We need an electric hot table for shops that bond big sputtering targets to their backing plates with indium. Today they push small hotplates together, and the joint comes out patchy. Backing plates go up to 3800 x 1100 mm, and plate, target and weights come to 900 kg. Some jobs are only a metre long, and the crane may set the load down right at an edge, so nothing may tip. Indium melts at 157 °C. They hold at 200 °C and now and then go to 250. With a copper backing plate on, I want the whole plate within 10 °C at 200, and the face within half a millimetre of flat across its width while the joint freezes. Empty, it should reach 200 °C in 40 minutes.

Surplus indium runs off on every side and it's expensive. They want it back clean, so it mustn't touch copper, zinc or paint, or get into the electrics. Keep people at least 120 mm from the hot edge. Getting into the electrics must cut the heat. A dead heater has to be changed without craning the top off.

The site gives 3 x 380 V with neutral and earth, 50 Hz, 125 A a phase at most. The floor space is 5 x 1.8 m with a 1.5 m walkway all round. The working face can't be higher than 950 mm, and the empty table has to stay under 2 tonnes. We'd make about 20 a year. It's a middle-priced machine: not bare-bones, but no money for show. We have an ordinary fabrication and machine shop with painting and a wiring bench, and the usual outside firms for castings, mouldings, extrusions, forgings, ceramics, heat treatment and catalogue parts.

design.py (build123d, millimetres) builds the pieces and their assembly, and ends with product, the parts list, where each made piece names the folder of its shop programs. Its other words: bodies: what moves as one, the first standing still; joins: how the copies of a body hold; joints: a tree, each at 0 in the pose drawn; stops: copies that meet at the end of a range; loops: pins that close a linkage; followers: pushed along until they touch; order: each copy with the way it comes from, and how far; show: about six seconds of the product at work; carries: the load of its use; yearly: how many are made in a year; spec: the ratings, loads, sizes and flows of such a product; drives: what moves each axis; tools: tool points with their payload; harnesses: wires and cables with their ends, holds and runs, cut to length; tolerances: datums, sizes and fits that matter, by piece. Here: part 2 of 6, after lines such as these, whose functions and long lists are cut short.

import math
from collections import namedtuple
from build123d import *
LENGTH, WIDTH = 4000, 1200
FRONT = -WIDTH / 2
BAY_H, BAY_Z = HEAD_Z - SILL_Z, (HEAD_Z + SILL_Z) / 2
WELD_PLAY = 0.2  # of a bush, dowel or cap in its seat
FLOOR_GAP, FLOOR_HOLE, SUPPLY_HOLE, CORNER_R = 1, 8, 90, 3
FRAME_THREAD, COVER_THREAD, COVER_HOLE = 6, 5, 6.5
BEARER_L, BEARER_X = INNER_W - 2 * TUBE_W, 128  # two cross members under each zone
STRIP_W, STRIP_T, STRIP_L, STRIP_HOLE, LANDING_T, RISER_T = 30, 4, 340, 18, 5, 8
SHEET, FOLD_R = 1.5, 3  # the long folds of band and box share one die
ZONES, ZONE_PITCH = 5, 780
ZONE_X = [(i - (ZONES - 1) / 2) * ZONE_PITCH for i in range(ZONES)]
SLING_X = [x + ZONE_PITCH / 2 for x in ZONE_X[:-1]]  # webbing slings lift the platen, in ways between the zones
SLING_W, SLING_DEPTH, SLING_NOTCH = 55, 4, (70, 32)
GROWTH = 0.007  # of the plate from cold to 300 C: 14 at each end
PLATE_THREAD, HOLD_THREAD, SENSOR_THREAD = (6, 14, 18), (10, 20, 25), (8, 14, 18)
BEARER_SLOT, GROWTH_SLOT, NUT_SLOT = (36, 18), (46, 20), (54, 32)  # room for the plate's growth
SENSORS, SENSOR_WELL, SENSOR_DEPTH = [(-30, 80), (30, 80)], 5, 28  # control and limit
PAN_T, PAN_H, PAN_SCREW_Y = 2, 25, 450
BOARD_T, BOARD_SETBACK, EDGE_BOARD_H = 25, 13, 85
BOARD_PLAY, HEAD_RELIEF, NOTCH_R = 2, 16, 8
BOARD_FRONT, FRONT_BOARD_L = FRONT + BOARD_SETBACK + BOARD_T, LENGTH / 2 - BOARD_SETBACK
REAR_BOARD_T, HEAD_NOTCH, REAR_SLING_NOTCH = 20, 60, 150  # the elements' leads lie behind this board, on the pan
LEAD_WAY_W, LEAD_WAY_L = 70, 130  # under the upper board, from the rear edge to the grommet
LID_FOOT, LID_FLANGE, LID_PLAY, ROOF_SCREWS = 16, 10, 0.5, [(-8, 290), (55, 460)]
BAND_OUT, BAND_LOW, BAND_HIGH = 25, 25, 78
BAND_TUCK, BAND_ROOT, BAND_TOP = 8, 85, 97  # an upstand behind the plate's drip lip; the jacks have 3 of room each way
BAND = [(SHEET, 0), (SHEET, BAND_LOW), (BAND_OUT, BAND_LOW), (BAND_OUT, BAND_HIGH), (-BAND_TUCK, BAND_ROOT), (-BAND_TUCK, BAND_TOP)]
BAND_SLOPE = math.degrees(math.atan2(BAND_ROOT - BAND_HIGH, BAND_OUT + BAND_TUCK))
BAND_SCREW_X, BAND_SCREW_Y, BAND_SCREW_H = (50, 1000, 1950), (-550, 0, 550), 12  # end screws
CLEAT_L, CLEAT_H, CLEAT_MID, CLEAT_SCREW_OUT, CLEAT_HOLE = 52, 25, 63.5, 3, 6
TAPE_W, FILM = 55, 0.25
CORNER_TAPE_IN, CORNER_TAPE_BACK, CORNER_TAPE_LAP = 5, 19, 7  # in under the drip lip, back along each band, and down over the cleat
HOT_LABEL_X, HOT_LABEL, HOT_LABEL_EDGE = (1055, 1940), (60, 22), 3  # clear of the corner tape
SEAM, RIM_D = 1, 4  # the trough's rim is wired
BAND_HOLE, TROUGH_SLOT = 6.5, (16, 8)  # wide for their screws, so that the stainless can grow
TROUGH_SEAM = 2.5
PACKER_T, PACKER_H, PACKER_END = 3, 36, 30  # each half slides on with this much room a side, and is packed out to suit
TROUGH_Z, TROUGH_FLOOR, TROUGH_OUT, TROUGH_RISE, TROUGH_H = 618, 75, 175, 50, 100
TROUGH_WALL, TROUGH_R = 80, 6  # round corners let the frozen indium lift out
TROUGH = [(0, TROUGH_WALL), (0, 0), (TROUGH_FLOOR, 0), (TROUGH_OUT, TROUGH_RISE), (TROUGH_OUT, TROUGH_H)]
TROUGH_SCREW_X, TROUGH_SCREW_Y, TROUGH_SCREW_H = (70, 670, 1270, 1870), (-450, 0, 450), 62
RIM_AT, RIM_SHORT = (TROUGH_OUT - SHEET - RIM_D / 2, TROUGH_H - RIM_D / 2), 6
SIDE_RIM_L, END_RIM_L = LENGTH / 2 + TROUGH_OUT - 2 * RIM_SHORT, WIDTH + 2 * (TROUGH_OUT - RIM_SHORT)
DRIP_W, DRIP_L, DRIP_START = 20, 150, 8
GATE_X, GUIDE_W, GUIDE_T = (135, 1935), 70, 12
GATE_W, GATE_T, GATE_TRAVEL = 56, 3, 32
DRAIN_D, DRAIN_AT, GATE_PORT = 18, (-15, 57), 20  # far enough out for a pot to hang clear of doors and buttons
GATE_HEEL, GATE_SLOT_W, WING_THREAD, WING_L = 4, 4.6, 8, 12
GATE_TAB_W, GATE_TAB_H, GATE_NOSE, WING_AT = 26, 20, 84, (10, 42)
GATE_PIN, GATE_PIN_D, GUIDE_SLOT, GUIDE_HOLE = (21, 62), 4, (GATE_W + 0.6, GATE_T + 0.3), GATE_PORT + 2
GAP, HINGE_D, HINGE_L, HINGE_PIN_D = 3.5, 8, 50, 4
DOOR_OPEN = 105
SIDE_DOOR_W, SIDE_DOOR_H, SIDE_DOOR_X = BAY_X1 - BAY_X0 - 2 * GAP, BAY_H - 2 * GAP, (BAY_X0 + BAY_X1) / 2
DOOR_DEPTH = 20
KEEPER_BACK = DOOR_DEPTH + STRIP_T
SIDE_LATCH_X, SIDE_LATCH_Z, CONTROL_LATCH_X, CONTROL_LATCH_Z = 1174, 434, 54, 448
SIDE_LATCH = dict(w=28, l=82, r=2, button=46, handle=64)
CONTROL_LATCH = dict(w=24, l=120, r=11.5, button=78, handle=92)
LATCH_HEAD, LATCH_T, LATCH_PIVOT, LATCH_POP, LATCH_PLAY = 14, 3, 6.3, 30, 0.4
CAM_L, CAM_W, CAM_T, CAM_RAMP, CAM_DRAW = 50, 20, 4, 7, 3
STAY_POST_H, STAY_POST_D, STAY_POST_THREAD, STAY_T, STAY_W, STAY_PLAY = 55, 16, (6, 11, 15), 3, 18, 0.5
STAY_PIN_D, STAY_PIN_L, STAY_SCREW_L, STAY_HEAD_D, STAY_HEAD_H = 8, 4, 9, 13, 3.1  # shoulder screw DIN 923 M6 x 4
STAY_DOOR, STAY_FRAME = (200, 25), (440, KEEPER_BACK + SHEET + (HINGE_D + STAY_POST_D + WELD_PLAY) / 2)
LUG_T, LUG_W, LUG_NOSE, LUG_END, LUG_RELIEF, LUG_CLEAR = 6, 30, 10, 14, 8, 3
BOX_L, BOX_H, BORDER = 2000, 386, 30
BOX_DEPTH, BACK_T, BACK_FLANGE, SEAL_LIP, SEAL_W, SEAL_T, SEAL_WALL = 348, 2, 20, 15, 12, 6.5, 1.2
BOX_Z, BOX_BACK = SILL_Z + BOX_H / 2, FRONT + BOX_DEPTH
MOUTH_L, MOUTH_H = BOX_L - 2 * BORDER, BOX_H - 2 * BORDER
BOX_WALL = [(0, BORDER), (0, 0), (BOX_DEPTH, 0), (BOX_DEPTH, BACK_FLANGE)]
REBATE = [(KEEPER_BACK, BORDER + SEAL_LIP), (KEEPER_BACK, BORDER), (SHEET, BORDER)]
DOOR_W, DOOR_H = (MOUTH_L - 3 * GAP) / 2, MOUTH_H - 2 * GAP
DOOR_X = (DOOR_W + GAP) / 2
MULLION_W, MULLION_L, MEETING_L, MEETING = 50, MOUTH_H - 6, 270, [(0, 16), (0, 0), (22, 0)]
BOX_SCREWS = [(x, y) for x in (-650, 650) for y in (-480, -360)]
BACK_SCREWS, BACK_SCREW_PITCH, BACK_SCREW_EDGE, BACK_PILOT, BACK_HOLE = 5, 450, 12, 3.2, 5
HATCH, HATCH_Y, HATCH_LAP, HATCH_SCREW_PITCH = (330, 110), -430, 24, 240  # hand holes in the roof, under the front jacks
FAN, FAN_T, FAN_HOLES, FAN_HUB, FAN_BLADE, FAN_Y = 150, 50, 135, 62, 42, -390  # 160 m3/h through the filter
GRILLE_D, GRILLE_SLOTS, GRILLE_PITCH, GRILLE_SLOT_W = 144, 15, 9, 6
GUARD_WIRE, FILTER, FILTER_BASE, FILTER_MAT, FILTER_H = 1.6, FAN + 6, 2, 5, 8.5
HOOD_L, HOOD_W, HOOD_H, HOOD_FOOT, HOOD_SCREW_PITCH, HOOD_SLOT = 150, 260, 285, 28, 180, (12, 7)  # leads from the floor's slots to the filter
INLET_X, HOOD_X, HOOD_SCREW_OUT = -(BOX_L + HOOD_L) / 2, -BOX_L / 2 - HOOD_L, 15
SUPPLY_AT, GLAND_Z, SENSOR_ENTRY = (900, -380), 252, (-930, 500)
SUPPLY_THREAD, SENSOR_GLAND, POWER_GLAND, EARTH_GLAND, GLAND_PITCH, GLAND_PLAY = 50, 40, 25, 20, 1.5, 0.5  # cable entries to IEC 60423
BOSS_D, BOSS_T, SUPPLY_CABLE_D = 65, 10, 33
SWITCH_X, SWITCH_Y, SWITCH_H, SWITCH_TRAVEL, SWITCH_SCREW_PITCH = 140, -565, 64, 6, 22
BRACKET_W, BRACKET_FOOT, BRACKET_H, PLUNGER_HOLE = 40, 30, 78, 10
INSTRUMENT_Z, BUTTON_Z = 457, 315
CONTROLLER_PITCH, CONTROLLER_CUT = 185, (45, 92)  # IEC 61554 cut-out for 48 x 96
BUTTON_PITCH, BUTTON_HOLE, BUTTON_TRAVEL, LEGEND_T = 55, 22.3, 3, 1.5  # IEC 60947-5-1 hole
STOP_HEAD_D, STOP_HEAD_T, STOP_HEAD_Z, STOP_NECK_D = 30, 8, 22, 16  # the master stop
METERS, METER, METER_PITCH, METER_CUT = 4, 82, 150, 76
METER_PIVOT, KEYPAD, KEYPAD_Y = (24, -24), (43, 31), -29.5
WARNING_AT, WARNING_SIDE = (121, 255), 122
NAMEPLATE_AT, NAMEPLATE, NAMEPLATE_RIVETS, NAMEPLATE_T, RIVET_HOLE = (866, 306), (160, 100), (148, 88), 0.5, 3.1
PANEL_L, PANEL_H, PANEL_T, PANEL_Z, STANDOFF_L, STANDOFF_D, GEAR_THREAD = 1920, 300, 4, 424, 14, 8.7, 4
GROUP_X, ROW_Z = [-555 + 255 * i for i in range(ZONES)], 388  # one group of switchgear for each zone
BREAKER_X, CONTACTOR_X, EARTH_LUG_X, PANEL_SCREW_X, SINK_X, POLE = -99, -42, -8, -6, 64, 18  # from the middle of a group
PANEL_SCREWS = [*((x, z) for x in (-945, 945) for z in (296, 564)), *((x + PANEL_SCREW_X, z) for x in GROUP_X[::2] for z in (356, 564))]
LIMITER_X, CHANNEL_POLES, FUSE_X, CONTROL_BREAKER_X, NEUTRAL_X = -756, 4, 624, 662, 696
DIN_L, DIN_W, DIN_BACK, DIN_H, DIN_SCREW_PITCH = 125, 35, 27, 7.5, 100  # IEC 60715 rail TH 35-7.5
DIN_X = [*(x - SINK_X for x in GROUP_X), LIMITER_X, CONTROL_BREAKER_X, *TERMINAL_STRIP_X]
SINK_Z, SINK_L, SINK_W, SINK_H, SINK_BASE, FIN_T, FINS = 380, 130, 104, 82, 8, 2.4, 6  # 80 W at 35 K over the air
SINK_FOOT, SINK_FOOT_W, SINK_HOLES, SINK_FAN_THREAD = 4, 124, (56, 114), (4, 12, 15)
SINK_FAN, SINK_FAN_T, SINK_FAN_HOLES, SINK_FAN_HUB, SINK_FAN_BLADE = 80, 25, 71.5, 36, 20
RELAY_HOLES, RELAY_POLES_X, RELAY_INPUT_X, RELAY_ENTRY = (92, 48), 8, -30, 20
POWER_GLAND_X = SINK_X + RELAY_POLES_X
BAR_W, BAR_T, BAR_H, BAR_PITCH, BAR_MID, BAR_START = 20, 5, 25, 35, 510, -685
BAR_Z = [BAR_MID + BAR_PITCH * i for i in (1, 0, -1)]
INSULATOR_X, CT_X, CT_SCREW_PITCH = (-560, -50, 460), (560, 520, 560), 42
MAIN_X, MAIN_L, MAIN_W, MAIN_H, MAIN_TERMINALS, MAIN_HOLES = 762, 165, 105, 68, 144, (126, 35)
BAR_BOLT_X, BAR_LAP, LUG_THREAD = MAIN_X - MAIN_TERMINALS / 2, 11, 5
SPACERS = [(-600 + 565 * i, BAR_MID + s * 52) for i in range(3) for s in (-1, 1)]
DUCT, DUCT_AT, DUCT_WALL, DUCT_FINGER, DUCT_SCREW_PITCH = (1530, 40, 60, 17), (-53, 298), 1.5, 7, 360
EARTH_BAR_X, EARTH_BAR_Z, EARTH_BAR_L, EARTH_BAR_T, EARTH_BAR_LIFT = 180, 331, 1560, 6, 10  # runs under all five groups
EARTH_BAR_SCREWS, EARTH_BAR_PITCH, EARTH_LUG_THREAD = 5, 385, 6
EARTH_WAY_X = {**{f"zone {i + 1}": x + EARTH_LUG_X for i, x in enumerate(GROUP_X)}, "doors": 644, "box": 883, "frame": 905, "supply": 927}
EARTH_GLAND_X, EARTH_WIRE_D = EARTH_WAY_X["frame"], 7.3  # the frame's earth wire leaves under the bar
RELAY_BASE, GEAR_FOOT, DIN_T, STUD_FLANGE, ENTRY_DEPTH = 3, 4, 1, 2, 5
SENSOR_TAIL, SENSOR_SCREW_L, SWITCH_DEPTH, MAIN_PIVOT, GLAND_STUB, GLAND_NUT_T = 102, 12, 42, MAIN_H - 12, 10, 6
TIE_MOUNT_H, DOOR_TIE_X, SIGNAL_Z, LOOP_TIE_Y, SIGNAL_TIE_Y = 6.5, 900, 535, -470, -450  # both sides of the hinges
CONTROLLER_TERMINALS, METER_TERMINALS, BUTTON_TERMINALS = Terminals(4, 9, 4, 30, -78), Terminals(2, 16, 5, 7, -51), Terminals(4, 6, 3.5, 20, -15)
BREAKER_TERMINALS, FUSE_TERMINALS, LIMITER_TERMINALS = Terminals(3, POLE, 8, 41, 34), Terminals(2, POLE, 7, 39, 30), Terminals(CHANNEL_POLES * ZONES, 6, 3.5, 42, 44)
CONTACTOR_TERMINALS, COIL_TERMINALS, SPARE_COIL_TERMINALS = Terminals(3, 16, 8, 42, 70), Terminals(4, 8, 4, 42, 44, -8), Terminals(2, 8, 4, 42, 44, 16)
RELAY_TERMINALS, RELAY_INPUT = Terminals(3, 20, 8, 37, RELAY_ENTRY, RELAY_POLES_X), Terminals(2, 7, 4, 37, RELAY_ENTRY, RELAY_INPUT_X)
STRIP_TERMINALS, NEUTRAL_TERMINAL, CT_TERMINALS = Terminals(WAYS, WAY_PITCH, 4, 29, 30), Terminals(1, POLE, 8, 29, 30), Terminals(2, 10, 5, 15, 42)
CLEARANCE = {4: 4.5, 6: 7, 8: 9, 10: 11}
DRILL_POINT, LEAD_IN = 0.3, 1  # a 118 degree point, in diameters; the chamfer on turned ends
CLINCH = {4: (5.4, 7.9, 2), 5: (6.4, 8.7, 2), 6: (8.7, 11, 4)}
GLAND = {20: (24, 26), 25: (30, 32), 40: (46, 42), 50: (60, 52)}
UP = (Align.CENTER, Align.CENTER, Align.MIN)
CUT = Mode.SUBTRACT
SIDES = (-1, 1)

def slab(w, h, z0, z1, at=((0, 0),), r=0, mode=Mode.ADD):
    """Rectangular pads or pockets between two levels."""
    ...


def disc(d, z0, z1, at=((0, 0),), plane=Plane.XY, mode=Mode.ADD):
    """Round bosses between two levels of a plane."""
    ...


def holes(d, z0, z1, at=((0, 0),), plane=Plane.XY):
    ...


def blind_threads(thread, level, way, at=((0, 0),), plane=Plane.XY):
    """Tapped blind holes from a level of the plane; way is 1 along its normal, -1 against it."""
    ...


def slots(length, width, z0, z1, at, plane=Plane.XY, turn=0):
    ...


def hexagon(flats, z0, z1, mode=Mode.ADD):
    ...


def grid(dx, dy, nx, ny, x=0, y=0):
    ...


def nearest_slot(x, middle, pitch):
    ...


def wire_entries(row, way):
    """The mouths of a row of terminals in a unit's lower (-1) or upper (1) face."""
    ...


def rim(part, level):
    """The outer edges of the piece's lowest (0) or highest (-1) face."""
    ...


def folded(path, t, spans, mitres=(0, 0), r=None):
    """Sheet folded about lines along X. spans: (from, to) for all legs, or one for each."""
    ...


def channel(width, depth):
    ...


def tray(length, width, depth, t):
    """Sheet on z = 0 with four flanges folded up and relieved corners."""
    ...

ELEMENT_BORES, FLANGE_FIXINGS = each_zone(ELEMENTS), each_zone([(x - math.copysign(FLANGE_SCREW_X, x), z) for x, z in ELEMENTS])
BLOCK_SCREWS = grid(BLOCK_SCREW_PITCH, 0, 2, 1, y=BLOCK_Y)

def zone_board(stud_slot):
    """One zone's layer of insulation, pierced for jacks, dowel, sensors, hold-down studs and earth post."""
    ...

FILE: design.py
def make_lower_insulation():
    with BuildPart() as p:
        zone_board(GROWTH_SLOT)
        holes(HEAD_RELIEF, 0, BOARD_T, grid(2 * BEARER_X, 2 * PAN_SCREW_Y, 2, 2) + ROOF_SCREWS + BLOCK_SCREWS)
        slab(LEAD_WAY_W, 2 * LEAD_WAY_L, 0, BOARD_T, [(0, -BOARD_FRONT)], NOTCH_R, CUT)
    return p.part


def make_upper_insulation():
    with BuildPart() as p:
        zone_board(NUT_SLOT)
    return p.part


def make_front_insulation():  # the slings are drawn out through the notches
    with BuildPart() as p:
        slab(FRONT_BOARD_L, EDGE_BOARD_H, -BOARD_T / 2, BOARD_T / 2, [(FRONT_BOARD_L / 2, 0)])
        slab(SLING_NOTCH[0], 2 * SLING_NOTCH[1], -BOARD_T / 2, BOARD_T / 2, [(x, EDGE_BOARD_H / 2) for x in SLING_X if x > 0], NOTCH_R, CUT)
    return p.part


def make_rear_insulation():  # notched above for the slings and the elements, which come out past it, and below for their leads
    t, depth = REAR_BOARD_T / 2, 2 * SLING_NOTCH[1]
    heads = [round((bore + screw) / 2 * (1 + GROWTH / 2)) for (bore, _), (screw, _) in zip(ELEMENT_BORES, FLANGE_FIXINGS)]
    with BuildPart() as p:
        slab(FRONT_BOARD_L, EDGE_BOARD_H, -t, t, [(FRONT_BOARD_L / 2, 0)])
        for width, places in ((HEAD_NOTCH, heads), (REAR_SLING_NOTCH, SLING_X)):
            slab(width, depth, -t, t, [(x, EDGE_BOARD_H / 2) for x in places if x > 0], NOTCH_R, CUT)
        slab(LEAD_WAY_W, 2 * BOARD_T, -t, t, [(x, -EDGE_BOARD_H / 2) for x in ZONE_X if x >= 0], NOTCH_R, CUT)
    return p.part


def make_end_insulation():
    with BuildPart() as p:
        slab(-2 * BOARD_FRONT, EDGE_BOARD_H, 0, BOARD_T)
    return p.part


def make_thermocouple():
    with BuildPart() as p:
        disc(4.8, SENSOR_SCREW_L, SENSOR_DEPTH)
        disc(SENSOR_THREAD[0], 0, SENSOR_SCREW_L)
        disc(10, -72, 0)
        hexagon(12, -82, -72)
        disc(7, -SENSOR_TAIL, -82)
    return p.part


# ======== Edge band and trough
def make_band_left():
    with BuildPart() as p:
        add(folded(BAND, SHEET, (SEAM, LENGTH / 2), (0, 1), FOLD_R))
        holes(BAND_HOLE, -SHEET, 0, [(x, BAND_SCREW_H) for x in BAND_SCREW_X], Plane.XZ)
        holes(CLINCH[5][0], -BAND_OUT, SHEET - BAND_OUT, [(LENGTH / 2 + CLEAT_SCREW_OUT, CLEAT_MID)], Plane.XZ)
    return p.part


def mirrored(piece):
    with BuildPart() as p:
        add(piece)
        mirror(about=Plane.YZ, mode=Mode.REPLACE)
    return p.part


def make_band_right():
    return mirrored(make_band_left())


def make_band_end():
    with BuildPart() as p:
        add(folded(BAND, SHEET, (-WIDTH / 2, WIDTH / 2), (1, 1), FOLD_R))
        holes(BAND_HOLE, -SHEET, 0, [(y, BAND_SCREW_H) for y in BAND_SCREW_Y], Plane.XZ)
        holes(CLINCH[5][0], -BAND_OUT, SHEET - BAND_OUT, grid(WIDTH + 2 * CLEAT_SCREW_OUT, 0, 2, 1, y=CLEAT_MID), Plane.XZ)
    return p.part


def make_corner_cleat():
    screw = BAND_OUT + SHEET - CLEAT_SCREW_OUT
    with BuildPart() as p:
        add(folded([(0, CLEAT_L), (0, 0), (CLEAT_L, 0)], SHEET, (-CLEAT_H / 2, CLEAT_H / 2)))
        holes(CLEAT_HOLE, 0, SHEET, [(0, screw)])
        holes(CLEAT_HOLE, -SHEET, 0, [(0, screw)], Plane.XZ)
    return p.part


def make_seam_tape():  # keeps indium out of the joint between two bands
    under_lip = (0, BAND_HIGH + BAND_OUT * math.tan(math.radians(BAND_SLOPE)))
    return folded([under_lip, *BAND[3:1:-1], (BAND_OUT / 3, BAND_LOW)], FILM, (-TAPE_W / 2, TAPE_W / 2), r=FOLD_R + SHEET)


def make_corner_tape():  # keeps indium out of the mitre between two bands; x and y both point outward from the frame's corner
    out, reach = BAND_OUT + SHEET, BAND_OUT + TAPE_W
    on_slope = lambda y: (y, BAND_HIGH + (BAND_OUT - y) * math.tan(math.radians(BAND_SLOPE)))
    path = [on_slope(-CORNER_TAPE_IN), on_slope(out), (out, CLEAT_MID + CLEAT_H / 2 - CORNER_TAPE_LAP)]
    with BuildPart() as p:
        add(folded(path, FILM, (-CORNER_TAPE_BACK, out + SHEET), r=SHEET))
        with BuildSketch():
            Polygon((-reach, -reach), (reach, -reach), (reach, reach), align=None)
        extrude(amount=BAND_TOP, mode=CUT)
        mirror(about=Plane(origin=(0, 0, 0), z_dir=(1, -1, 0)))
    return p.part


def make_hot_label():
    with BuildPart() as p:
        with BuildSketch():
            Trapezoid(*HOT_LABEL, 60, align=(Align.CENTER, Align.MIN))
        extrude(amount=FILM)
    return p.part


def side_trough(hand):
    with BuildPart() as p:
        add(folded(TROUGH, SHEET, (TROUGH_SEAM + SHEET, LENGTH / 2), (0, 1), TROUGH_R))
        slots(*TROUGH_SLOT, -SHEET, 0, [(x, TROUGH_SCREW_H) for x in TROUGH_SCREW_X], Plane.XZ)
        holes(DRAIN_D, 0, SHEET, [(x + hand * DRAIN_AT[0], DRAIN_AT[1] - PACKER_T) for x in GATE_X])
    return p.part


def make_trough_left():
    return side_trough(1)


def make_trough_right():
    return mirrored(side_trough(-1))


def make_trough_end():
    with BuildPart() as p:
        add(folded(TROUGH, SHEET, (-WIDTH / 2 - PACKER_T, WIDTH / 2 + PACKER_T), (1, 1), TROUGH_R))
        slots(*TROUGH_SLOT, -SHEET, 0, [(y, TROUGH_SCREW_H) for y in TROUGH_SCREW_Y], Plane.XZ)
    return p.part


def make_trough_packer():  # between frame and trough; it keeps crumbs out of the gap as well
    first, last = TROUGH_SCREW_X[0], TROUGH_SCREW_X[-1]
    with BuildPart() as p:
        slab(last - first + 2 * PACKER_END, PACKER_H, -PACKER_T / 2, PACKER_T / 2, [((first + last) / 2, 0)], CORNER_R)
        slots(*TROUGH_SLOT, -PACKER_T / 2, PACKER_T / 2, [(x, 0) for x in TROUGH_SCREW_X])
    return p.part


def make_trough_cap():  # closes each half of the trough at the seam
    with BuildPart() as p:
        with BuildSketch(Plane.YZ) as outline:
            Polygon(*TROUGH, align=None)
            fillet(outline.vertices(), TROUGH_R + SHEET)
        extrude(amount=SHEET / 2, both=True)
    return p.part


def make_drip_strip():  # keeps indium out of the seam between the trough's halves
    with BuildPart() as p:
        slab(DRIP_W, DRIP_L, 0, SHEET, [(0, DRIP_START + DRIP_L / 2)], CORNER_R)
    return p.part


def rim_rod(start, end):
    """Along the inside of the trough's rim, in the trough's own coordinates."""
    with BuildPart() as p:
        disc(RIM_D, start, end, [RIM_AT], Plane.YZ)
    return p.part


def make_side_rim_rod():
    return rim_rod(-SIDE_RIM_L / 2, SIDE_RIM_L / 2)


def make_end_rim_rod():
    return rim_rod(-END_RIM_L / 2, END_RIM_L / 2)


def make_gate_guide():  # carries the trough and the gate under its clean-out hole
    with BuildPart() as p:
        slab(GUIDE_W, TROUGH_FLOOR, -GUIDE_T, 0, [(0, TROUGH_FLOOR / 2)])
        slab(GUIDE_SLOT[0], TROUGH_FLOOR, -GUIDE_SLOT[1], 0, [(0, TROUGH_FLOOR / 2)], mode=CUT)
        holes(GUIDE_HOLE, -GUIDE_T, 0, [DRAIN_AT])
        holes(WING_THREAD, -GUIDE_T, 0, [WING_AT])
        holes(GATE_PIN_D, -GUIDE_T, 0, [GATE_PIN])
    return p.part


def make_drain_gate():
    with BuildPart() as p:
        add(folded([(GATE_NOSE, -GATE_TAB_H), (GATE_NOSE, 0), (GATE_HEEL, 0)], GATE_T,
                   [(-GATE_TAB_W / 2, GATE_TAB_W / 2), (-GATE_W / 2, GATE_W / 2)]))
        slots(GATE_TRAVEL + GATE_PIN_D, GATE_SLOT_W, -GATE_T, 0, [(GATE_PIN[0], GATE_PIN[1] - GATE_TRAVEL / 2)], turn=90)
        holes(GATE_PORT, -GATE_T, 0, [(DRAIN_AT[0], DRAIN_AT[1] - GATE_TRAVEL)])  # comes under the trough's hole as the gate is pulled
    return p.part


def make_wing_screw():
    with BuildPart() as p:
        disc(WING_THREAD, -WING_L, 0)
        Cone(8, 6, 10, align=UP)
        with BuildSketch(Plane.XZ) as wings:
            Polygon((5, 1), (18, 13), (13, 21), (0, 8), (-13, 21), (-18, 13), (-5, 1), align=None)
            fillet(wings.vertices().filter_by_position(Axis.Y, 12, 22), 4)
        extrude(amount=1.5, both=True)
    return p.part


# ======== Doors: the outer face lies on z = 0
def door_leaf(width, height, depth):
    add(tray(width, height, depth, SHEET), rotation=(180, 0, 0))


def latch_body(latch, grow, z0, z1, x=0, y=0, mode=Mode.ADD):
    """The part of a latch that passes through the door, about its spindle."""
    slab(latch["w"] - 4 + grow, latch["l"] - 6 + grow, z0, z1, [(x, y + LATCH_HEAD - latch["l"] / 2)], max(latch["r"] - 2, 1), mode)


def make_side_door_left():
    with BuildPart() as p:
        door_leaf(SIDE_DOOR_W, SIDE_DOOR_H, DOOR_DEPTH)
        latch_body(SIDE_LATCH, LATCH_PLAY, -SHEET, 0, SIDE_DOOR_X - SIDE_LATCH_X, SIDE_LATCH_Z - BAY_Z, CUT)
    return p.part


def make_side_door_right():
    return mirrored(make_side_door_left())


def make_controller_door():
    with BuildPart() as p:
        door_leaf(DOOR_W, DOOR_H, DOOR_DEPTH - SHEET)
        slab(*CONTROLLER_CUT, -SHEET, 0, grid(CONTROLLER_PITCH, 0, ZONES, 1, y=INSTRUMENT_Z - BOX_Z), mode=CUT)
        holes(BUTTON_HOLE, -SHEET, 0, grid(BUTTON_PITCH, 0, 3 * ZONES, 1, y=BUTTON_Z - BOX_Z))
    return p.part


def make_meter_door():
    with BuildPart() as p:
        door_leaf(DOOR_W, DOOR_H, DOOR_DEPTH - SHEET)
        slab(METER_CUT, METER_CUT, -SHEET, 0, grid(METER_PITCH, 0, METERS, 1, y=INSTRUMENT_Z - BOX_Z), mode=CUT)
        holes(BUTTON_HOLE, -SHEET, 0, [(0, BUTTON_Z - BOX_Z)])
        holes(RIVET_HOLE, -SHEET, 0, grid(*NAMEPLATE_RIVETS, 2, 2, NAMEPLATE_AT[0] - DOOR_X, NAMEPLATE_AT[1] - BOX_Z))
        latch_body(CONTROL_LATCH, LATCH_PLAY, -SHEET, 0, CONTROL_LATCH_X - DOOR_X, CONTROL_LATCH_Z - BOX_Z, CUT)
    return p.part


def make_meeting_strip():  # the meter door shuts on it and so holds the controller door
    return folded(MEETING, SHEET, (-MEETING_L / 2, MEETING_L / 2))


def hinge_leaf(side, knuckles):
    with BuildPart() as p:
        x = side * (GAP - SHEET) / 2
        slab(SHEET, 15, -HINGE_L / 2, HINGE_L / 2, [(x, HINGE_D / 2 + 7.8)])
        for z0, z1 in knuckles:
            disc(HINGE_D, z0, z1)
            slab(SHEET, HINGE_D, z0, z1, [(x, HINGE_D / 2)])
        holes(HINGE_PIN_D + 0.1, -HINGE_L / 2, HINGE_L / 2)
    return p.part


def make_hinge_frame_leaf():
    return hinge_leaf(-1, [(-HINGE_L / 2, -10), (10.2, HINGE_L / 2)])


def make_hinge_door_leaf():
    return hinge_leaf(1, [(-10, 10)])


def make_hinge_pin():
    with BuildPart() as p:
        disc(HINGE_PIN_D, -HINGE_L / 2, HINGE_L / 2)
        disc(HINGE_D - 1, HINGE_L / 2, HINGE_L / 2 + 1.5)
    return p.part


def make_latch_housing(latch):
    with BuildPart() as p:
        slab(latch["w"], latch["l"], 0, LATCH_T, [(0, LATCH_HEAD - latch["l"] / 2)], latch["r"])
        chamfer(rim(p, -1), 1)
        latch_body(latch, 0, -14, 0)
        disc(19, 0.2 - KEEPER_BACK, -14)
        holes(12.1, -KEEPER_BACK, 0)
        holes(18.2, 0, LATCH_T)
        holes(14.2, -9, LATCH_T, [(0, -latch["button"])])
    return p.part


def make_latch_clamp(latch):
    with BuildPart() as p:
        latch_body(latch, 10, -SHEET - 6, -SHEET)
        latch_body(latch, 0, -SHEET - 6, -SHEET, mode=CUT)
    return p.part


def make_latch_spindle():
    with BuildPart() as p:
        disc(12, -KEEPER_BACK, 0)
        disc(18, 0, LATCH_T)
        slab(8, 6, LATCH_T, LATCH_PIVOT)
        disc(6, -4, 4, [(0, LATCH_PIVOT)], Plane.YZ)
        disc(3, -8, 8, [(0, LATCH_PIVOT)], Plane.YZ)
        slab(8, 8, -KEEPER_BACK - CAM_T, -KEEPER_BACK)
        holes(5, -KEEPER_BACK - CAM_T, 10 - KEEPER_BACK)
    return p.part


def make_latch_handle(latch):
    width = latch["w"] - 6
    with BuildPart() as p:
        slab(width, latch["handle"], LATCH_PIVOT - 3, LATCH_PIVOT + 3, [(0, -latch["handle"] / 2)])
        fillet(p.edges().filter_by(Axis.Z).group_by(Axis.Y)[0], min(latch["r"], 8))
        disc(6, -width / 2, width / 2, [(0, LATCH_PIVOT)], Plane.YZ)
        slab(8.2, 10, 0, 2 * LATCH_PIVOT, mode=CUT)
        holes(3.1, -width / 2, width / 2, [(0, LATCH_PIVOT)], Plane.YZ)
        slots(16.5, 14.6, 0, 2 * LATCH_PIVOT, [(0, -latch["button"])], turn=90)
    return p.part


def make_latch_button():
    with BuildPart() as p:
        disc(14, -9 + BUTTON_TRAVEL, LATCH_PIVOT + 3.5)
        chamfer(rim(p, -1), 0.8)
    return p.part


def make_latch_cam():  # ramps on both edges and at the tip draw the door in
    with BuildPart() as p:
        slab(CAM_L + CAM_W / 2, CAM_W, -CAM_T, 0, [(CAM_L / 2 - CAM_W / 4, 0)], r=6)
        slab(8, 8, -CAM_T, 0, mode=CUT)
        with BuildSketch(Plane.YZ.offset(12)):
            Polygon((CAM_W / 2 - CAM_RAMP, 0), (CAM_W / 2, -CAM_DRAW), (CAM_W / 2, 0), align=None)
            mirror(about=Plane.YZ)
        extrude(amount=CAM_L, mode=CUT)
        with BuildSketch(Plane.XZ):
            Polygon((CAM_L - CAM_RAMP, 0), (CAM_L, -CAM_DRAW), (CAM_L, 0), align=None)
        extrude(amount=CAM_W / 2, both=True, mode=CUT)
    return p.part


def stay_reach(angle):
    """From the stay's pin on the door to its pin on the frame, with the door open by so many degrees."""
    return Vector(*STAY_FRAME) - Vector(*STAY_DOOR).rotate(Axis.Z, -angle)


def make_door_stay():  # the end of its slot stops the open door
    near, far = stay_reach(0).length - STAY_PIN_D, stay_reach(DOOR_OPEN).length + STAY_PIN_D / 2
    with BuildPart() as p:
        with BuildSketch():
            with Locations((far / 2, 0)):
                SlotCenterToCenter(far, STAY_W)
        extrude(amount=STAY_T)
        holes(STAY_PIN_D + STAY_PLAY, 0, STAY_T)
        slots(far - near, STAY_PIN_D + STAY_PLAY, 0, STAY_T, [((far + near) / 2, 0)])
    return p.part


def stay_lug(door_width, rivets=()):
    """A tapered rib across the door, which leads the stay's pull into both flanges."""
    skin, near = HINGE_D / 2 + SHEET - STAY_DOOR[1], (GAP + WELD_PLAY) / 2 + SHEET - STAY_DOOR[0]
    far = near + door_width - 2 * SHEET - WELD_PLAY
    by_post = (STAY_FRAME[0] - STAY_DOOR[0], STAY_FRAME[1] - STAY_DOOR[1] - STAY_POST_D / 2 - LUG_CLEAR)
    with BuildPart() as p:
        with BuildSketch():
            Polygon((near, skin), (far, skin), (far, skin + LUG_END), by_post, (LUG_W / 2, LUG_NOSE), (-LUG_W / 2, LUG_NOSE),
                    (near, skin + LUG_END), align=None)
        extrude(amount=LUG_T / 2, both=True)
        holes(LUG_RELIEF, -LUG_T / 2, LUG_T / 2, [(x, skin) for x in (near, far, *rivets)])  # clear of the door's folds and rivets
        holes(STAY_POST_THREAD[0], -LUG_T / 2, LUG_T / 2)
    return p.part


def make_stay_lug():
    return stay_lug(SIDE_DOOR_W)


def make_box_stay_lug():
    nameplate = (MOUTH_L - GAP) / 2 - STAY_DOOR[0] - NAMEPLATE_AT[0]
    return stay_lug(DOOR_W, [nameplate + s * NAMEPLATE_RIVETS[0] / 2 for s in SIDES])


def make_stay_post():
    with BuildPart() as p:
        disc(STAY_POST_D, -STAY_POST_H, 0)
        blind_threads(STAY_POST_THREAD, 0, -1)
    return p.part


def make_stay_screw():
    with BuildPart() as p:
        disc(STAY_POST_THREAD[0], -STAY_SCREW_L, 0)
        disc(STAY_PIN_D, 0, STAY_PIN_L)
        disc(STAY_HEAD_D, STAY_PIN_L, STAY_PIN_L + STAY_HEAD_H)
        slab(STAY_HEAD_D + 1, 1.6, STAY_PIN_L + STAY_HEAD_H / 2, STAY_PIN_L + STAY_HEAD_H, mode=CUT)
    return p.part


def make_warning_plate():
    with BuildPart() as p:
        with BuildSketch() as outline:
            Polygon((-WARNING_SIDE / 2, 0), (WARNING_SIDE / 2, 0), (0, WARNING_SIDE * math.sin(math.radians(60))), align=None)
            fillet(outline.vertices(), 4)
        extrude(amount=FILM)
    return p.part


def make_nameplate():
    with BuildPart() as p:
        slab(*NAMEPLATE, 0, NAMEPLATE_T, r=CORNER_R)
        holes(RIVET_HOLE, 0, NAMEPLATE_T, grid(*NAMEPLATE_RIVETS, 2, 2))
    return p.part


# ======== Instruments on the doors
def instrument_body(w, h, depth):
    """The case behind the door, with a notch above and below for the pawls of its clamp."""
    slab(w - 0.4, h - 0.4, -depth, 0)
    slab(20, 1.6, -SHEET - 10, -SHEET - 7, grid(0, h, 1, 2), mode=CUT)


def back_terminals(row, way):
    """A block of screw terminals on an instrument's back, entered from below (-1) or above (1)."""
    slab(row.poles * row.pitch + 4, 14, row.z - 6, row.z + 6, [(0, way * (row.y - 7))], 2)
    holes(5, row.z - 6, row.z - 3, grid(row.pitch, 0, row.poles, 1, y=way * (row.y - 7)))
    wire_entries(row, way)


def make_controller():
    with BuildPart() as p:
        slab(48, 96, 0, 6, r=2)
        chamfer(rim(p, -1), 1)
        slab(40, 24, 5.4, 6, grid(0, 27, 1, 2, y=17), mode=CUT)
        slab(*KEYPAD, 5.4, 6, [(0, KEYPAD_Y)], 1, CUT)
        instrument_body(*CONTROLLER_CUT, 72)
        for way in SIDES:  # mains below, signals above
            back_terminals(CONTROLLER_TERMINALS, way)
    return p.part


def make_controller_keypad():
    with BuildPart() as p:
        slab(*KEYPAD, 5.4, 6, [(0, KEYPAD_Y)], 1)
        slab(8, 9, 6, 7, grid(10.5, 0, 4, 1, y=KEYPAD_Y - 6), r=2)
        disc(3, 6, 6.5, grid(10.5, 0, 4, 1, y=KEYPAD_Y + 8))
    return p.part


def panel_clamp(w, h):
    with BuildPart() as p:
        slab(w + 5, h + 5, -SHEET - 10, -SHEET, r=2)
        slab(w - 0.4, h - 0.4, -SHEET - 10, -SHEET, mode=CUT)
        slab(18, 1.6, -SHEET - 10, -SHEET - 7, grid(0, h, 1, 2))
    return p.part


def make_controller_clamp():
    return panel_clamp(*CONTROLLER_CUT)


def make_meter_clamp():
    return panel_clamp(METER_CUT, METER_CUT)


def meter_window(z0, z1, mode=Mode.ADD):
    """The square face, less the corner that covers the movement."""
    half = METER / 2 - 6
    with BuildSketch(Plane.XY.offset(z0)) as outline:
        Polygon((-half, -half), (3, -half), (half, -3), (half, half), (-half, half), align=None)
        fillet(outline.vertices(), 2)
    extrude(outline.sketch, z1 - z0, mode=mode)


def make_meter_case():
    with BuildPart() as p:
        slab(METER, METER, 0, 9, r=4)
        chamfer(rim(p, -1), 1)
        meter_window(4, 9, CUT)
        slab(50, 1, 5.8, 6.4, [(METER_PIVOT[0] - 25, METER_PIVOT[1])])  # needle at rest
        instrument_body(METER_CUT, METER_CUT, 45)
        back_terminals(METER_TERMINALS, -1)
    return p.part


def make_meter_dial():
    with BuildPart() as p:
        meter_window(4, 5)
        with BuildSketch(Plane.XY.offset(5)):
            with Locations(METER_PIVOT):
                with PolarLocations(51, 16, 90, 90, endpoint=True):
                    Rectangle(4, 0.7)
                with PolarLocations(49, 4, 90, 90, endpoint=True):
                    Rectangle(8, 1.2)
        extrude(amount=-0.3, mode=CUT)
    return p.part


def make_meter_glass():
    with BuildPart() as p:
        meter_window(7, 8.5)
    return p.part


def make_legend_holder():
    with BuildPart() as p:
        disc(30, 0, LEGEND_T)
        slab(30, 35, 0, LEGEND_T, [(0, 17.5)])
        fillet(p.edges().filter_by(Axis.Z).group_by(Axis.Y)[-1], 2)
        slab(26, 13, LEGEND_T - 0.6, LEGEND_T, [(0, 26)], mode=CUT)
        holes(BUTTON_HOLE, 0, LEGEND_T)
    return p.part


def make_legend_card():
    with BuildPart() as p:
        slab(26, 13, LEGEND_T - 0.6, LEGEND_T, [(0, 26)])
    return p.part


def make_button_bezel():
    with BuildPart() as p:
        disc(29, LEGEND_T, 11)
        chamfer(rim(p, -1), 1.2)
        disc(22, -18, LEGEND_T)
        holes(23.2, 3, 11)
    return p.part


def make_button_cap():
    with BuildPart() as p:
        disc(23, 3 + BUTTON_TRAVEL, 14)
        fillet(rim(p, -1), 2)
    return p.part


def make_selector_knob():
    with BuildPart() as p:
        disc(23, 3, 12)
        slab(7, 24, 12, 24, r=3)
        chamfer(rim(p, -1), 1)
    return p.part


def make_contact_block():  # its collar clamps the operator to the door
    with BuildPart() as p:
        disc(30, -12, -SHEET)
        slab(30, 40, -50, -12, r=2)
        holes(22, -18, 0)
        holes(6, -50, -46, grid(15, 28, 2, 2))
        wire_entries(BUTTON_TERMINALS, 1)
    return p.part


def make_master_stop_cap():  # a mushroom: pushed in, it leaves 8 under its head for the fingers that pull it out
    with BuildPart() as p:
        disc(23, 3 + BUTTON_TRAVEL, 11)
        disc(STOP_NECK_D, 11, STOP_HEAD_Z)
        disc(STOP_HEAD_D, STOP_HEAD_Z, STOP_HEAD_Z + STOP_HEAD_T)
        fillet(rim(p, -1), STOP_HEAD_T / 2)
    return p.part


# ======== Control box
FAN_FIXINGS = grid(FAN_HOLES, FAN_HOLES, 2, 2)
BACK_FIXINGS = grid(BACK_SCREW_PITCH, 0, BACK_SCREWS, 1, y=BACK_SCREW_EDGE)
HATCHES, HATCH_FIXINGS = [(x, HATCH_Y - FRONT) for x in ZONE_X[1:-1]], grid(HATCH_SCREW_PITCH, 0, 2, 1, y=-(HATCH[1] + HATCH_LAP) / 2)
HATCH_SCREWS = [(x + u, y + v) for x, y in HATCHES for u, v in HATCH_FIXINGS]
BOX_FIXINGS, SUPPLY_ENTRY = ([(x, y - FRONT) for x, y in places] for places in (BOX_SCREWS, [SUPPLY_AT]))

def box_wall(length, web):
    """A wall with its border and back flange, both mitred at the corners."""
    half = length / 2 - FOLD_R - SHEET
    add(folded(BOX_WALL, SHEET, [(-x, x) for x in (half, web / 2, half)], r=FOLD_R))
    for s in SIDES:
        with BuildSketch(Plane.XZ) as mitre:
            Polygon((s * half, FOLD_R + SHEET), (s * half, BORDER), (s * (length / 2 - BORDER), BORDER), align=None)
        extrude(mitre.sketch, BOX_DEPTH, dir=(0, 1, 0), mode=CUT)


def box_deck():
    box_wall(BOX_L, BOX_L)
    holes(BACK_PILOT, -BOX_DEPTH, SHEET - BOX_DEPTH, BACK_FIXINGS, Plane.XZ)


def make_box_top():
    with BuildPart() as p:
        box_deck()
        slab(*HATCH, 0, SHEET, HATCHES, NOTCH_R, CUT)
        holes(CLINCH[5][0], 0, SHEET, HATCH_SCREWS)
    return p.part


def make_jack_hatch():  # comes off from inside the control box, for a spanner on the two jacks over it
    with BuildPart() as p:
        slab(HATCH[0] + 2 * HATCH_LAP, HATCH[1] + 2 * HATCH_LAP, 0, SHEET, r=CORNER_R)
        holes(COVER_HOLE, 0, SHEET, HATCH_FIXINGS)
    return p.part


def make_box_bottom():
    with BuildPart() as p:
        box_deck()
        holes(CLINCH[6][0], 0, SHEET, BOX_FIXINGS)
        holes(SUPPLY_THREAD, 0, SHEET, SUPPLY_ENTRY)
    return p.part


def make_box_side():
    with BuildPart() as p:
        box_wall(BOX_H, BOX_H - 2 * SHEET)
        holes(CLEARANCE[4], 0, SHEET, grid(FAN_HOLES, FAN_HOLES, 2, 2, y=FAN_Y - FRONT))
        for _, y in grid(0, GRILLE_PITCH, 1, GRILLE_SLOTS):
            slots(round(2 * math.sqrt((GRILLE_D / 2) ** 2 - y * y)), GRILLE_SLOT_W, 0, SHEET, [(0, FAN_Y - FRONT + y)])
    return p.part


def make_long_rebate():  # lines the door opening and carries the seal
    return folded(REBATE, SHEET, [(-x, x) for x in (MOUTH_L / 2 - 2, MOUTH_L / 2 + SHEET)])


def make_side_rebate():  # carries the hinges as well
    return folded(REBATE, SHEET, [(-x, x) for x in (MOUTH_H / 2 - SEAL_LIP, MOUTH_H / 2)])


def make_box_back():
    with BuildPart() as p:
        slab(BOX_L, BOX_H, -BACK_T, 0, r=CORNER_R)
        holes(BACK_HOLE, -BACK_T, 0, grid(BACK_SCREW_PITCH, BOX_H - 2 * BACK_SCREW_EDGE, BACK_SCREWS, 2))
        holes(STANDOFF_D, -BACK_T, 0, [(x, z - BOX_Z) for x, z in PANEL_SCREWS])
        holes(POWER_GLAND + GLAND_PLAY, -BACK_T, 0, [(x + POWER_GLAND_X, GLAND_Z - BOX_Z) for x in GROUP_X])
        holes(EARTH_GLAND + GLAND_PLAY, -BACK_T, 0, [(EARTH_GLAND_X, GLAND_Z - BOX_Z)])
        holes(SENSOR_GLAND + GLAND_PLAY, -BACK_T, 0, [(SENSOR_ENTRY[0], SENSOR_ENTRY[1] - BOX_Z)])
    return p.part


def make_mullion():
    with BuildPart() as p:
        slab(MULLION_W, MULLION_L, -STRIP_T, 0)
    return p.part


def make_door_seal():  # a soft hollow dust strip on three sides, drawn free; the door's rim sinks 1 into it
    length, height = (MOUTH_L - MULLION_W) / 2 - 2, MOUTH_H - 4
    with BuildPart() as p:
        for inset, mode in ((0, Mode.ADD), (SEAL_WALL, CUT)):
            with BuildSketch(Plane.XY.offset(inset)):
                for edge, step in ((inset, Mode.ADD), (SEAL_W - inset, CUT)):
                    Rectangle(length - edge, height - 2 * edge, align=(Align.MIN, Align.CENTER), mode=step)
            extrude(amount=SEAL_T - 2 * inset, mode=mode)
    return p.part


def make_switch_bracket():
    with BuildPart() as p:
        add(folded([(0, BRACKET_H), (0, 0), (BRACKET_FOOT, 0)], BACK_T, (-BRACKET_W / 2, BRACKET_W / 2)))
        holes(PLUNGER_HOLE, -BACK_T, 0, [(0, SWITCH_H)], Plane.XZ)
        holes(CLEARANCE[4], -BACK_T, 0, grid(SWITCH_SCREW_PITCH, 0, 2, 1, y=SWITCH_H), Plane.XZ)
    return p.part


def make_door_switch():
    with BuildPart() as p:
        slab(32, 22, -SWITCH_DEPTH, 0, r=2)
        holes(8.1, -22, 0)
        holes(4, -12, 0, grid(SWITCH_SCREW_PITCH, 0, 2, 1))
    return p.part


def make_switch_plunger():
    with BuildPart() as p:
        disc(8, -20, SWITCH_Y + BACK_T - FRONT - SHEET)
        fillet(rim(p, -1), 2.5)
    return p.part


def make_fan_frame(size, t, hub, pitch, hole):  # the air leaves past the struts
    with BuildPart() as p:
        slab(size, size, 0, t, r=size / 20)
        holes(size - 4, 0, t)
        slab(size - 2, 5, 0, 3)
        slab(5, size - 2, 0, 3)
        disc(hub, 0, 5)
        disc(8, 5, t - 10)
        holes(hole, 0, t, grid(pitch, pitch, 2, 2))
    return p.part


def make_fan_rotor(t, hub, blade):
    with BuildPart() as p:
        disc(hub, 5.5, t - 3)
        with Locations((0, 0, t / 2 + 1)):
            with PolarLocations((hub + blade) / 2 - 4, 5):
                Box(blade, blade, 1.5, rotation=(40, 0, 0))
        holes(8.1, 5.5, t - 9.9)
    return p.part


def make_fan_guard():
    with BuildPart() as p:
        for d in range(FAN - 6, 20, -14):
            disc(d, 0, GUARD_WIRE)
            holes(d - 2 * GUARD_WIRE, 0, GUARD_WIRE)
        with BuildSketch():
            for s in SIDES:
                Rectangle(FAN_HOLES * math.sqrt(2), 2 * GUARD_WIRE, rotation=45 * s)
        extrude(amount=GUARD_WIRE)
        disc(9, 0, GUARD_WIRE, FAN_FIXINGS)
        holes(CLEARANCE[4], 0, GUARD_WIRE, FAN_FIXINGS)
    return p.part


def make_filter_frame():  # over the inlet grille
    with BuildPart() as p:
        slab(FILTER, FILTER, 0, FILTER_H, r=5)
        slab(FAN, FAN, FILTER_BASE, FILTER_H, r=3, mode=CUT)
        holes(FAN - 8, 0, FILTER_BASE)
        holes(CLEARANCE[4], 0, FILTER_BASE, FAN_FIXINGS)
    return p.part


def make_filter_cover():
    with BuildPart() as p:
        slab(FAN, FAN, FILTER_BASE + FILTER_MAT, FILTER_H, r=3)
        slab(FAN / 2 - 10, 7, 0, FILTER_H, grid(FAN / 2 - 6, 10, 2, 14), mode=CUT)
    return p.part


def make_inlet_hood():  # its outer wall lies on z = 0, with y upward; it comes out by the left door for the filter
    inner = HOOD_W / 2 - 2 * SHEET
    with BuildPart() as p:
        add(folded([(SHEET, -HOOD_FOOT), (SHEET, 0), (HOOD_H, 0), (HOOD_H, HOOD_L)], SHEET, (-inner, inner)))
        add(folded(channel(HOOD_W, HOOD_L), SHEET, (2 * SHEET, HOOD_H - 2 * SHEET)), rotation=(0, 0, 90))
        slots(*HOOD_SLOT, -SHEET, 0, grid(HOOD_SCREW_PITCH, 0, 2, 1, y=-HOOD_SCREW_OUT), Plane.XZ, 90)
    return p.part


def make_gland(thread, cable):
    flats, height = GLAND[thread]
    with BuildPart() as p:
        disc(thread, -GLAND_STUB, height)
        hexagon(flats, 0, 5)
        hexagon(flats, height / 3, height * 3 / 4)
        fillet(rim(p, -1), 3)
        holes(cable, -GLAND_STUB, height)
    return p.part


def make_gland_nut(thread):
    with BuildPart() as p:
        hexagon(GLAND[thread][0], 0, GLAND_NUT_T)
        holes(thread, 0, GLAND_NUT_T)
    return p.part


def make_gland_boss():  # M50 x 1.5 entry to IEC 60423
    with BuildPart() as p:
        disc(BOSS_D, 0, BOSS_T)
        chamfer(rim(p, -1), LEAD_IN)
        holes(SUPPLY_THREAD, 0, BOSS_T)
    return p.part


def make_tie_mount():
    with BuildPart() as p:
        slab(28, 28, 0, 1.5, r=2)
        slab(12, 10, 1.5, TIE_MOUNT_H)
        slab(6, 10, 1.5, 4.5, mode=CUT)
    return p.part


# ======== Mounting plate and switchgear: each stands on z = 0
DIN_SCREWS = [p for x in DIN_X for p in grid(DIN_SCREW_PITCH, 0, 2, 1, x, ROW_Z)]
SINK_SCREWS = [p for x in GROUP_X for p in grid(*SINK_HOLES[::-1], 2, 2, x + SINK_X, SINK_Z)]
RELAY_FIXINGS, SINK_FAN_FIXINGS = grid(*RELAY_HOLES[::-1], 2, 2), grid(SINK_FAN_HOLES, SINK_FAN_HOLES, 2, 2, y=SINK_H / 2)[::3]
CT_SCREWS = [p for x, z in zip(CT_X, BAR_Z) for p in grid(CT_SCREW_PITCH, 0, 2, 1, x, z)]
MAIN_SCREWS = grid(*MAIN_HOLES, 2, 2, MAIN_X, BAR_MID)
DUCT_SCREWS = grid(DUCT_SCREW_PITCH, 0, 5, 1, *DUCT_AT)
INSULATORS = [(x, z) for x in INSULATOR_X for z in BAR_Z]
EARTH_WAYS = [(x, EARTH_BAR_Z) for x in EARTH_WAY_X.values()]
EARTH_FIXINGS = grid(EARTH_BAR_PITCH, 0, EARTH_BAR_SCREWS, 1, EARTH_BAR_X, EARTH_BAR_Z)
GEAR_FIXINGS = DIN_SCREWS + SINK_SCREWS + CT_SCREWS + MAIN_SCREWS + DUCT_SCREWS + SPACERS + EARTH_FIXINGS
SMALL_TAPS = ([FUSE_X - POLE / 2, CONTROL_BREAKER_X - POLE / 2], [FUSE_X + POLE / 2], [])  # voltmeter and control supply
TAP_X = [[x + BREAKER_X + (phase - 1) * POLE for x in GROUP_X] + SMALL_TAPS[phase] for phase in range(3)]
CT_RISE_X = nearest_slot(CT_X[0] + 2 * CT_TERMINALS.y, DUCT_AT[0], DUCT[3])  # the transformers' wires


def on_plate(places):
    return [(x, z - PANEL_Z) for x, z in places]


def make_mounting_plate():
    with BuildPart() as p:
        slab(PANEL_L, PANEL_H, -PANEL_T, 0, r=CORNER_R)
        holes(CLEARANCE[6], -PANEL_T, 0, on_plate(PANEL_SCREWS + INSULATORS))
        holes(GEAR_THREAD, -PANEL_T, 0, on_plate(GEAR_FIXINGS))
        holes(SENSOR_GLAND, -PANEL_T, 0, on_plate([SENSOR_ENTRY]))
    return p.part


def make_din_rail():
    with BuildPart() as p:
        slab(DIN_L, DIN_BACK, 0, DIN_H)
        slab(DIN_L, DIN_W, DIN_H - DIN_T, DIN_H)
        slab(DIN_L, DIN_BACK - 2 * DIN_T, DIN_T, DIN_H, mode=CUT)
        slots(12, CLEARANCE[4], 0, DIN_T, grid(DIN_SCREW_PITCH, 0, 2, 1))
    return p.part


def rail_case(width, nose, row):
    """A case that snaps on the rail, with wire entries in its top and bottom and screw wells in its shoulders."""
    height, shoulder = 2 * row.y, row.z + 18
    slab(width, height, DIN_H - 3, shoulder)
    slab(width, height / 3, shoulder, nose)
    slab(width, DIN_W, DIN_H - DIN_T, DIN_H, mode=CUT)
    slab(width, DIN_W - 1.2, 0, DIN_H - DIN_T, mode=CUT)
    holes(row.bore, shoulder - 3, shoulder, grid(row.pitch, height - 16, row.poles, 2))
    for way in SIDES:
        wire_entries(row, way)


def make_rail_breaker(poles):
    with BuildPart() as p:
        rail_case(poles * POLE, 74, BREAKER_TERMINALS._replace(poles=poles))
        slab(poles * POLE - 8, 7, 74, 82, [(0, 6)], r=2)
    return p.part


def make_zone_breaker():  # with the test button and the flag of its earth-leakage trip
    with BuildPart() as p:
        add(make_rail_breaker(3))
        slab(10, 6, 74, 76, [(POLE, -7)], r=1)
        slab(8, 4, 73, 74, [(-POLE, -7)], mode=CUT)
    return p.part


def make_fuse_holder():
    with BuildPart() as p:
        rail_case(2 * POLE, 66, FUSE_TERMINALS)
        slab(12, 5, 66, 70, grid(POLE, 0, 2, 1, y=9))
    return p.part


def make_contactor():
    with BuildPart() as p:
        rail_case(56, 102, CONTACTOR_TERMINALS)
        slab(20, 10, 100, 102, mode=CUT)
        wire_entries(COIL_TERMINALS, -1)  # holding contact and coil
        wire_entries(SPARE_COIL_TERMINALS, -1)
    return p.part


def make_limiter():  # for each zone a trip contact below, a thermocouple and a hold-off contact above
    with BuildPart() as p:
        rail_case(LIMITER_TERMINALS.poles * LIMITER_TERMINALS.pitch, 100, LIMITER_TERMINALS)
        slab(50, 16, 99.5, 100, [(-25, 0)], mode=CUT)
        disc(7, 100, 102, grid(12, 0, 4, 1, x=30))
    return p.part


def make_terminals(row):
    with BuildPart() as p:
        rail_case(row.poles * row.pitch, 50, row)
    return p.part


def make_heat_sink():  # a ribbed tunnel that stands on end; its fan is screwed to the two outer walls and blows up through it
    pitch, channel_h = (SINK_FAN_HOLES - SINK_BASE + FIN_T) / (FINS + 1), SINK_H - SINK_BASE - SINK_FOOT
    with BuildPart() as p:
        with BuildSketch(Plane.YZ):
            with Locations((0, SINK_H / 2)):
                Rectangle(SINK_FAN_HOLES + SINK_BASE, SINK_H)
            with Locations((0, SINK_H - SINK_BASE / 2)):
                Rectangle(SINK_W, SINK_BASE)
            with Locations((0, SINK_FOOT / 2)):
                Rectangle(SINK_FOOT_W, SINK_FOOT)
            with Locations(*grid(pitch, 0, FINS + 1, 1, y=SINK_FOOT + channel_h / 2)):
                Rectangle(pitch - FIN_T, channel_h, mode=CUT)
        extrude(amount=SINK_L / 2, both=True)
        holes(CLEARANCE[4], 0, SINK_FOOT, grid(*SINK_HOLES, 2, 2))
        holes(GEAR_THREAD, SINK_H - SINK_BASE, SINK_H, RELAY_FIXINGS)
        blind_threads(SINK_FAN_THREAD, -SINK_L / 2, 1, SINK_FAN_FIXINGS, Plane.YZ)
    return p.part


def make_solid_state_relay():  # bedded on heat-conducting paste
    with BuildPart() as p:
        slab(SINK_W, 2 * RELAY_TERMINALS.y, 0, RELAY_BASE, r=3)
        slab(80, 2 * RELAY_TERMINALS.y, RELAY_BASE, 33, r=2)
        for row, way in ((RELAY_TERMINALS, 1), (RELAY_TERMINALS, -1), (RELAY_INPUT, -1)):
            holes(row.bore, 29, 33, grid(row.pitch, 0, row.poles, 1, row.x, way * (row.y - 9)))
            wire_entries(row, way)
        holes(CLEARANCE[4], 0, RELAY_BASE, grid(*RELAY_HOLES, 2, 2))
    return p.part


def make_main_breaker():
    terminals = grid(0, BAR_PITCH, 1, 3, -MAIN_TERMINALS / 2)
    with BuildPart() as p:
        slab(MAIN_L, MAIN_W, 0, MAIN_H, r=2)
        slab(26, 24, BAR_H, MAIN_H, terminals, mode=CUT)
        holes(8, 8, BAR_H, terminals)
        holes(15, MAIN_L / 2 - ENTRY_DEPTH, MAIN_L / 2, grid(BAR_PITCH, 0, 3, 1, y=BAR_H + 5), Plane.YZ)  # box terminals for the supply
        holes(10, MAIN_H - 12, MAIN_H, grid(0, BAR_PITCH, 1, 3, MAIN_TERMINALS / 2))
        holes(CLEARANCE[4], 0, GEAR_FOOT, grid(*MAIN_HOLES, 2, 2))
        holes(8.6, GEAR_FOOT, MAIN_H, grid(*MAIN_HOLES, 2, 2))
        slab(64, 44, MAIN_H, MAIN_H + 5, r=3)
        slab(40, 14.2, MAIN_H - 22, MAIN_H + 5, mode=CUT)
        holes(6.1, -11, 11, [(0, MAIN_PIVOT)], Plane.XZ)
    return p.part


def make_main_toggle():
    with BuildPart() as p:
        disc(18, -7, 7, plane=Plane.XZ)
        disc(6, -10.9, 10.9, plane=Plane.XZ)
        slab(9, 14, 0, 38, r=2)
    return p.part


def make_terminal_shroud():
    with BuildPart() as p:
        slab(22, MAIN_W, MAIN_H, MAIN_H + 2, [(-MAIN_TERMINALS / 2 + 2, 0)], r=2)
        slab(18, 24, MAIN_H - 6, MAIN_H, grid(0, BAR_PITCH, 1, 3, -MAIN_TERMINALS / 2 + 2))
    return p.part


def make_busbar(phase):
    end = BAR_BOLT_X + BAR_LAP
    with BuildPart() as p:
        slab(end - BAR_START, BAR_W, 0, BAR_T, [((end + BAR_START) / 2, 0)])
        holes(CLEARANCE[8], 0, BAR_T, [(BAR_BOLT_X, 0)])
        holes(CLEARANCE[6], 0, BAR_T, [(x, 0) for x in INSULATOR_X])
        holes(LUG_THREAD, 0, BAR_T, [(x, 0) for x in TAP_X[phase]])
    return p.part


def make_busbar_l1():
    return make_busbar(0)


def make_busbar_l2():
    return make_busbar(1)


def make_busbar_l3():
    return make_busbar(2)


def make_busbar_insulator():
    with BuildPart() as p:
        disc(20, 0, BAR_H)
        hexagon(24, 8, BAR_H - 8)
        holes(6, 0, 11)
        holes(6, BAR_H - 11, BAR_H)
    return p.part
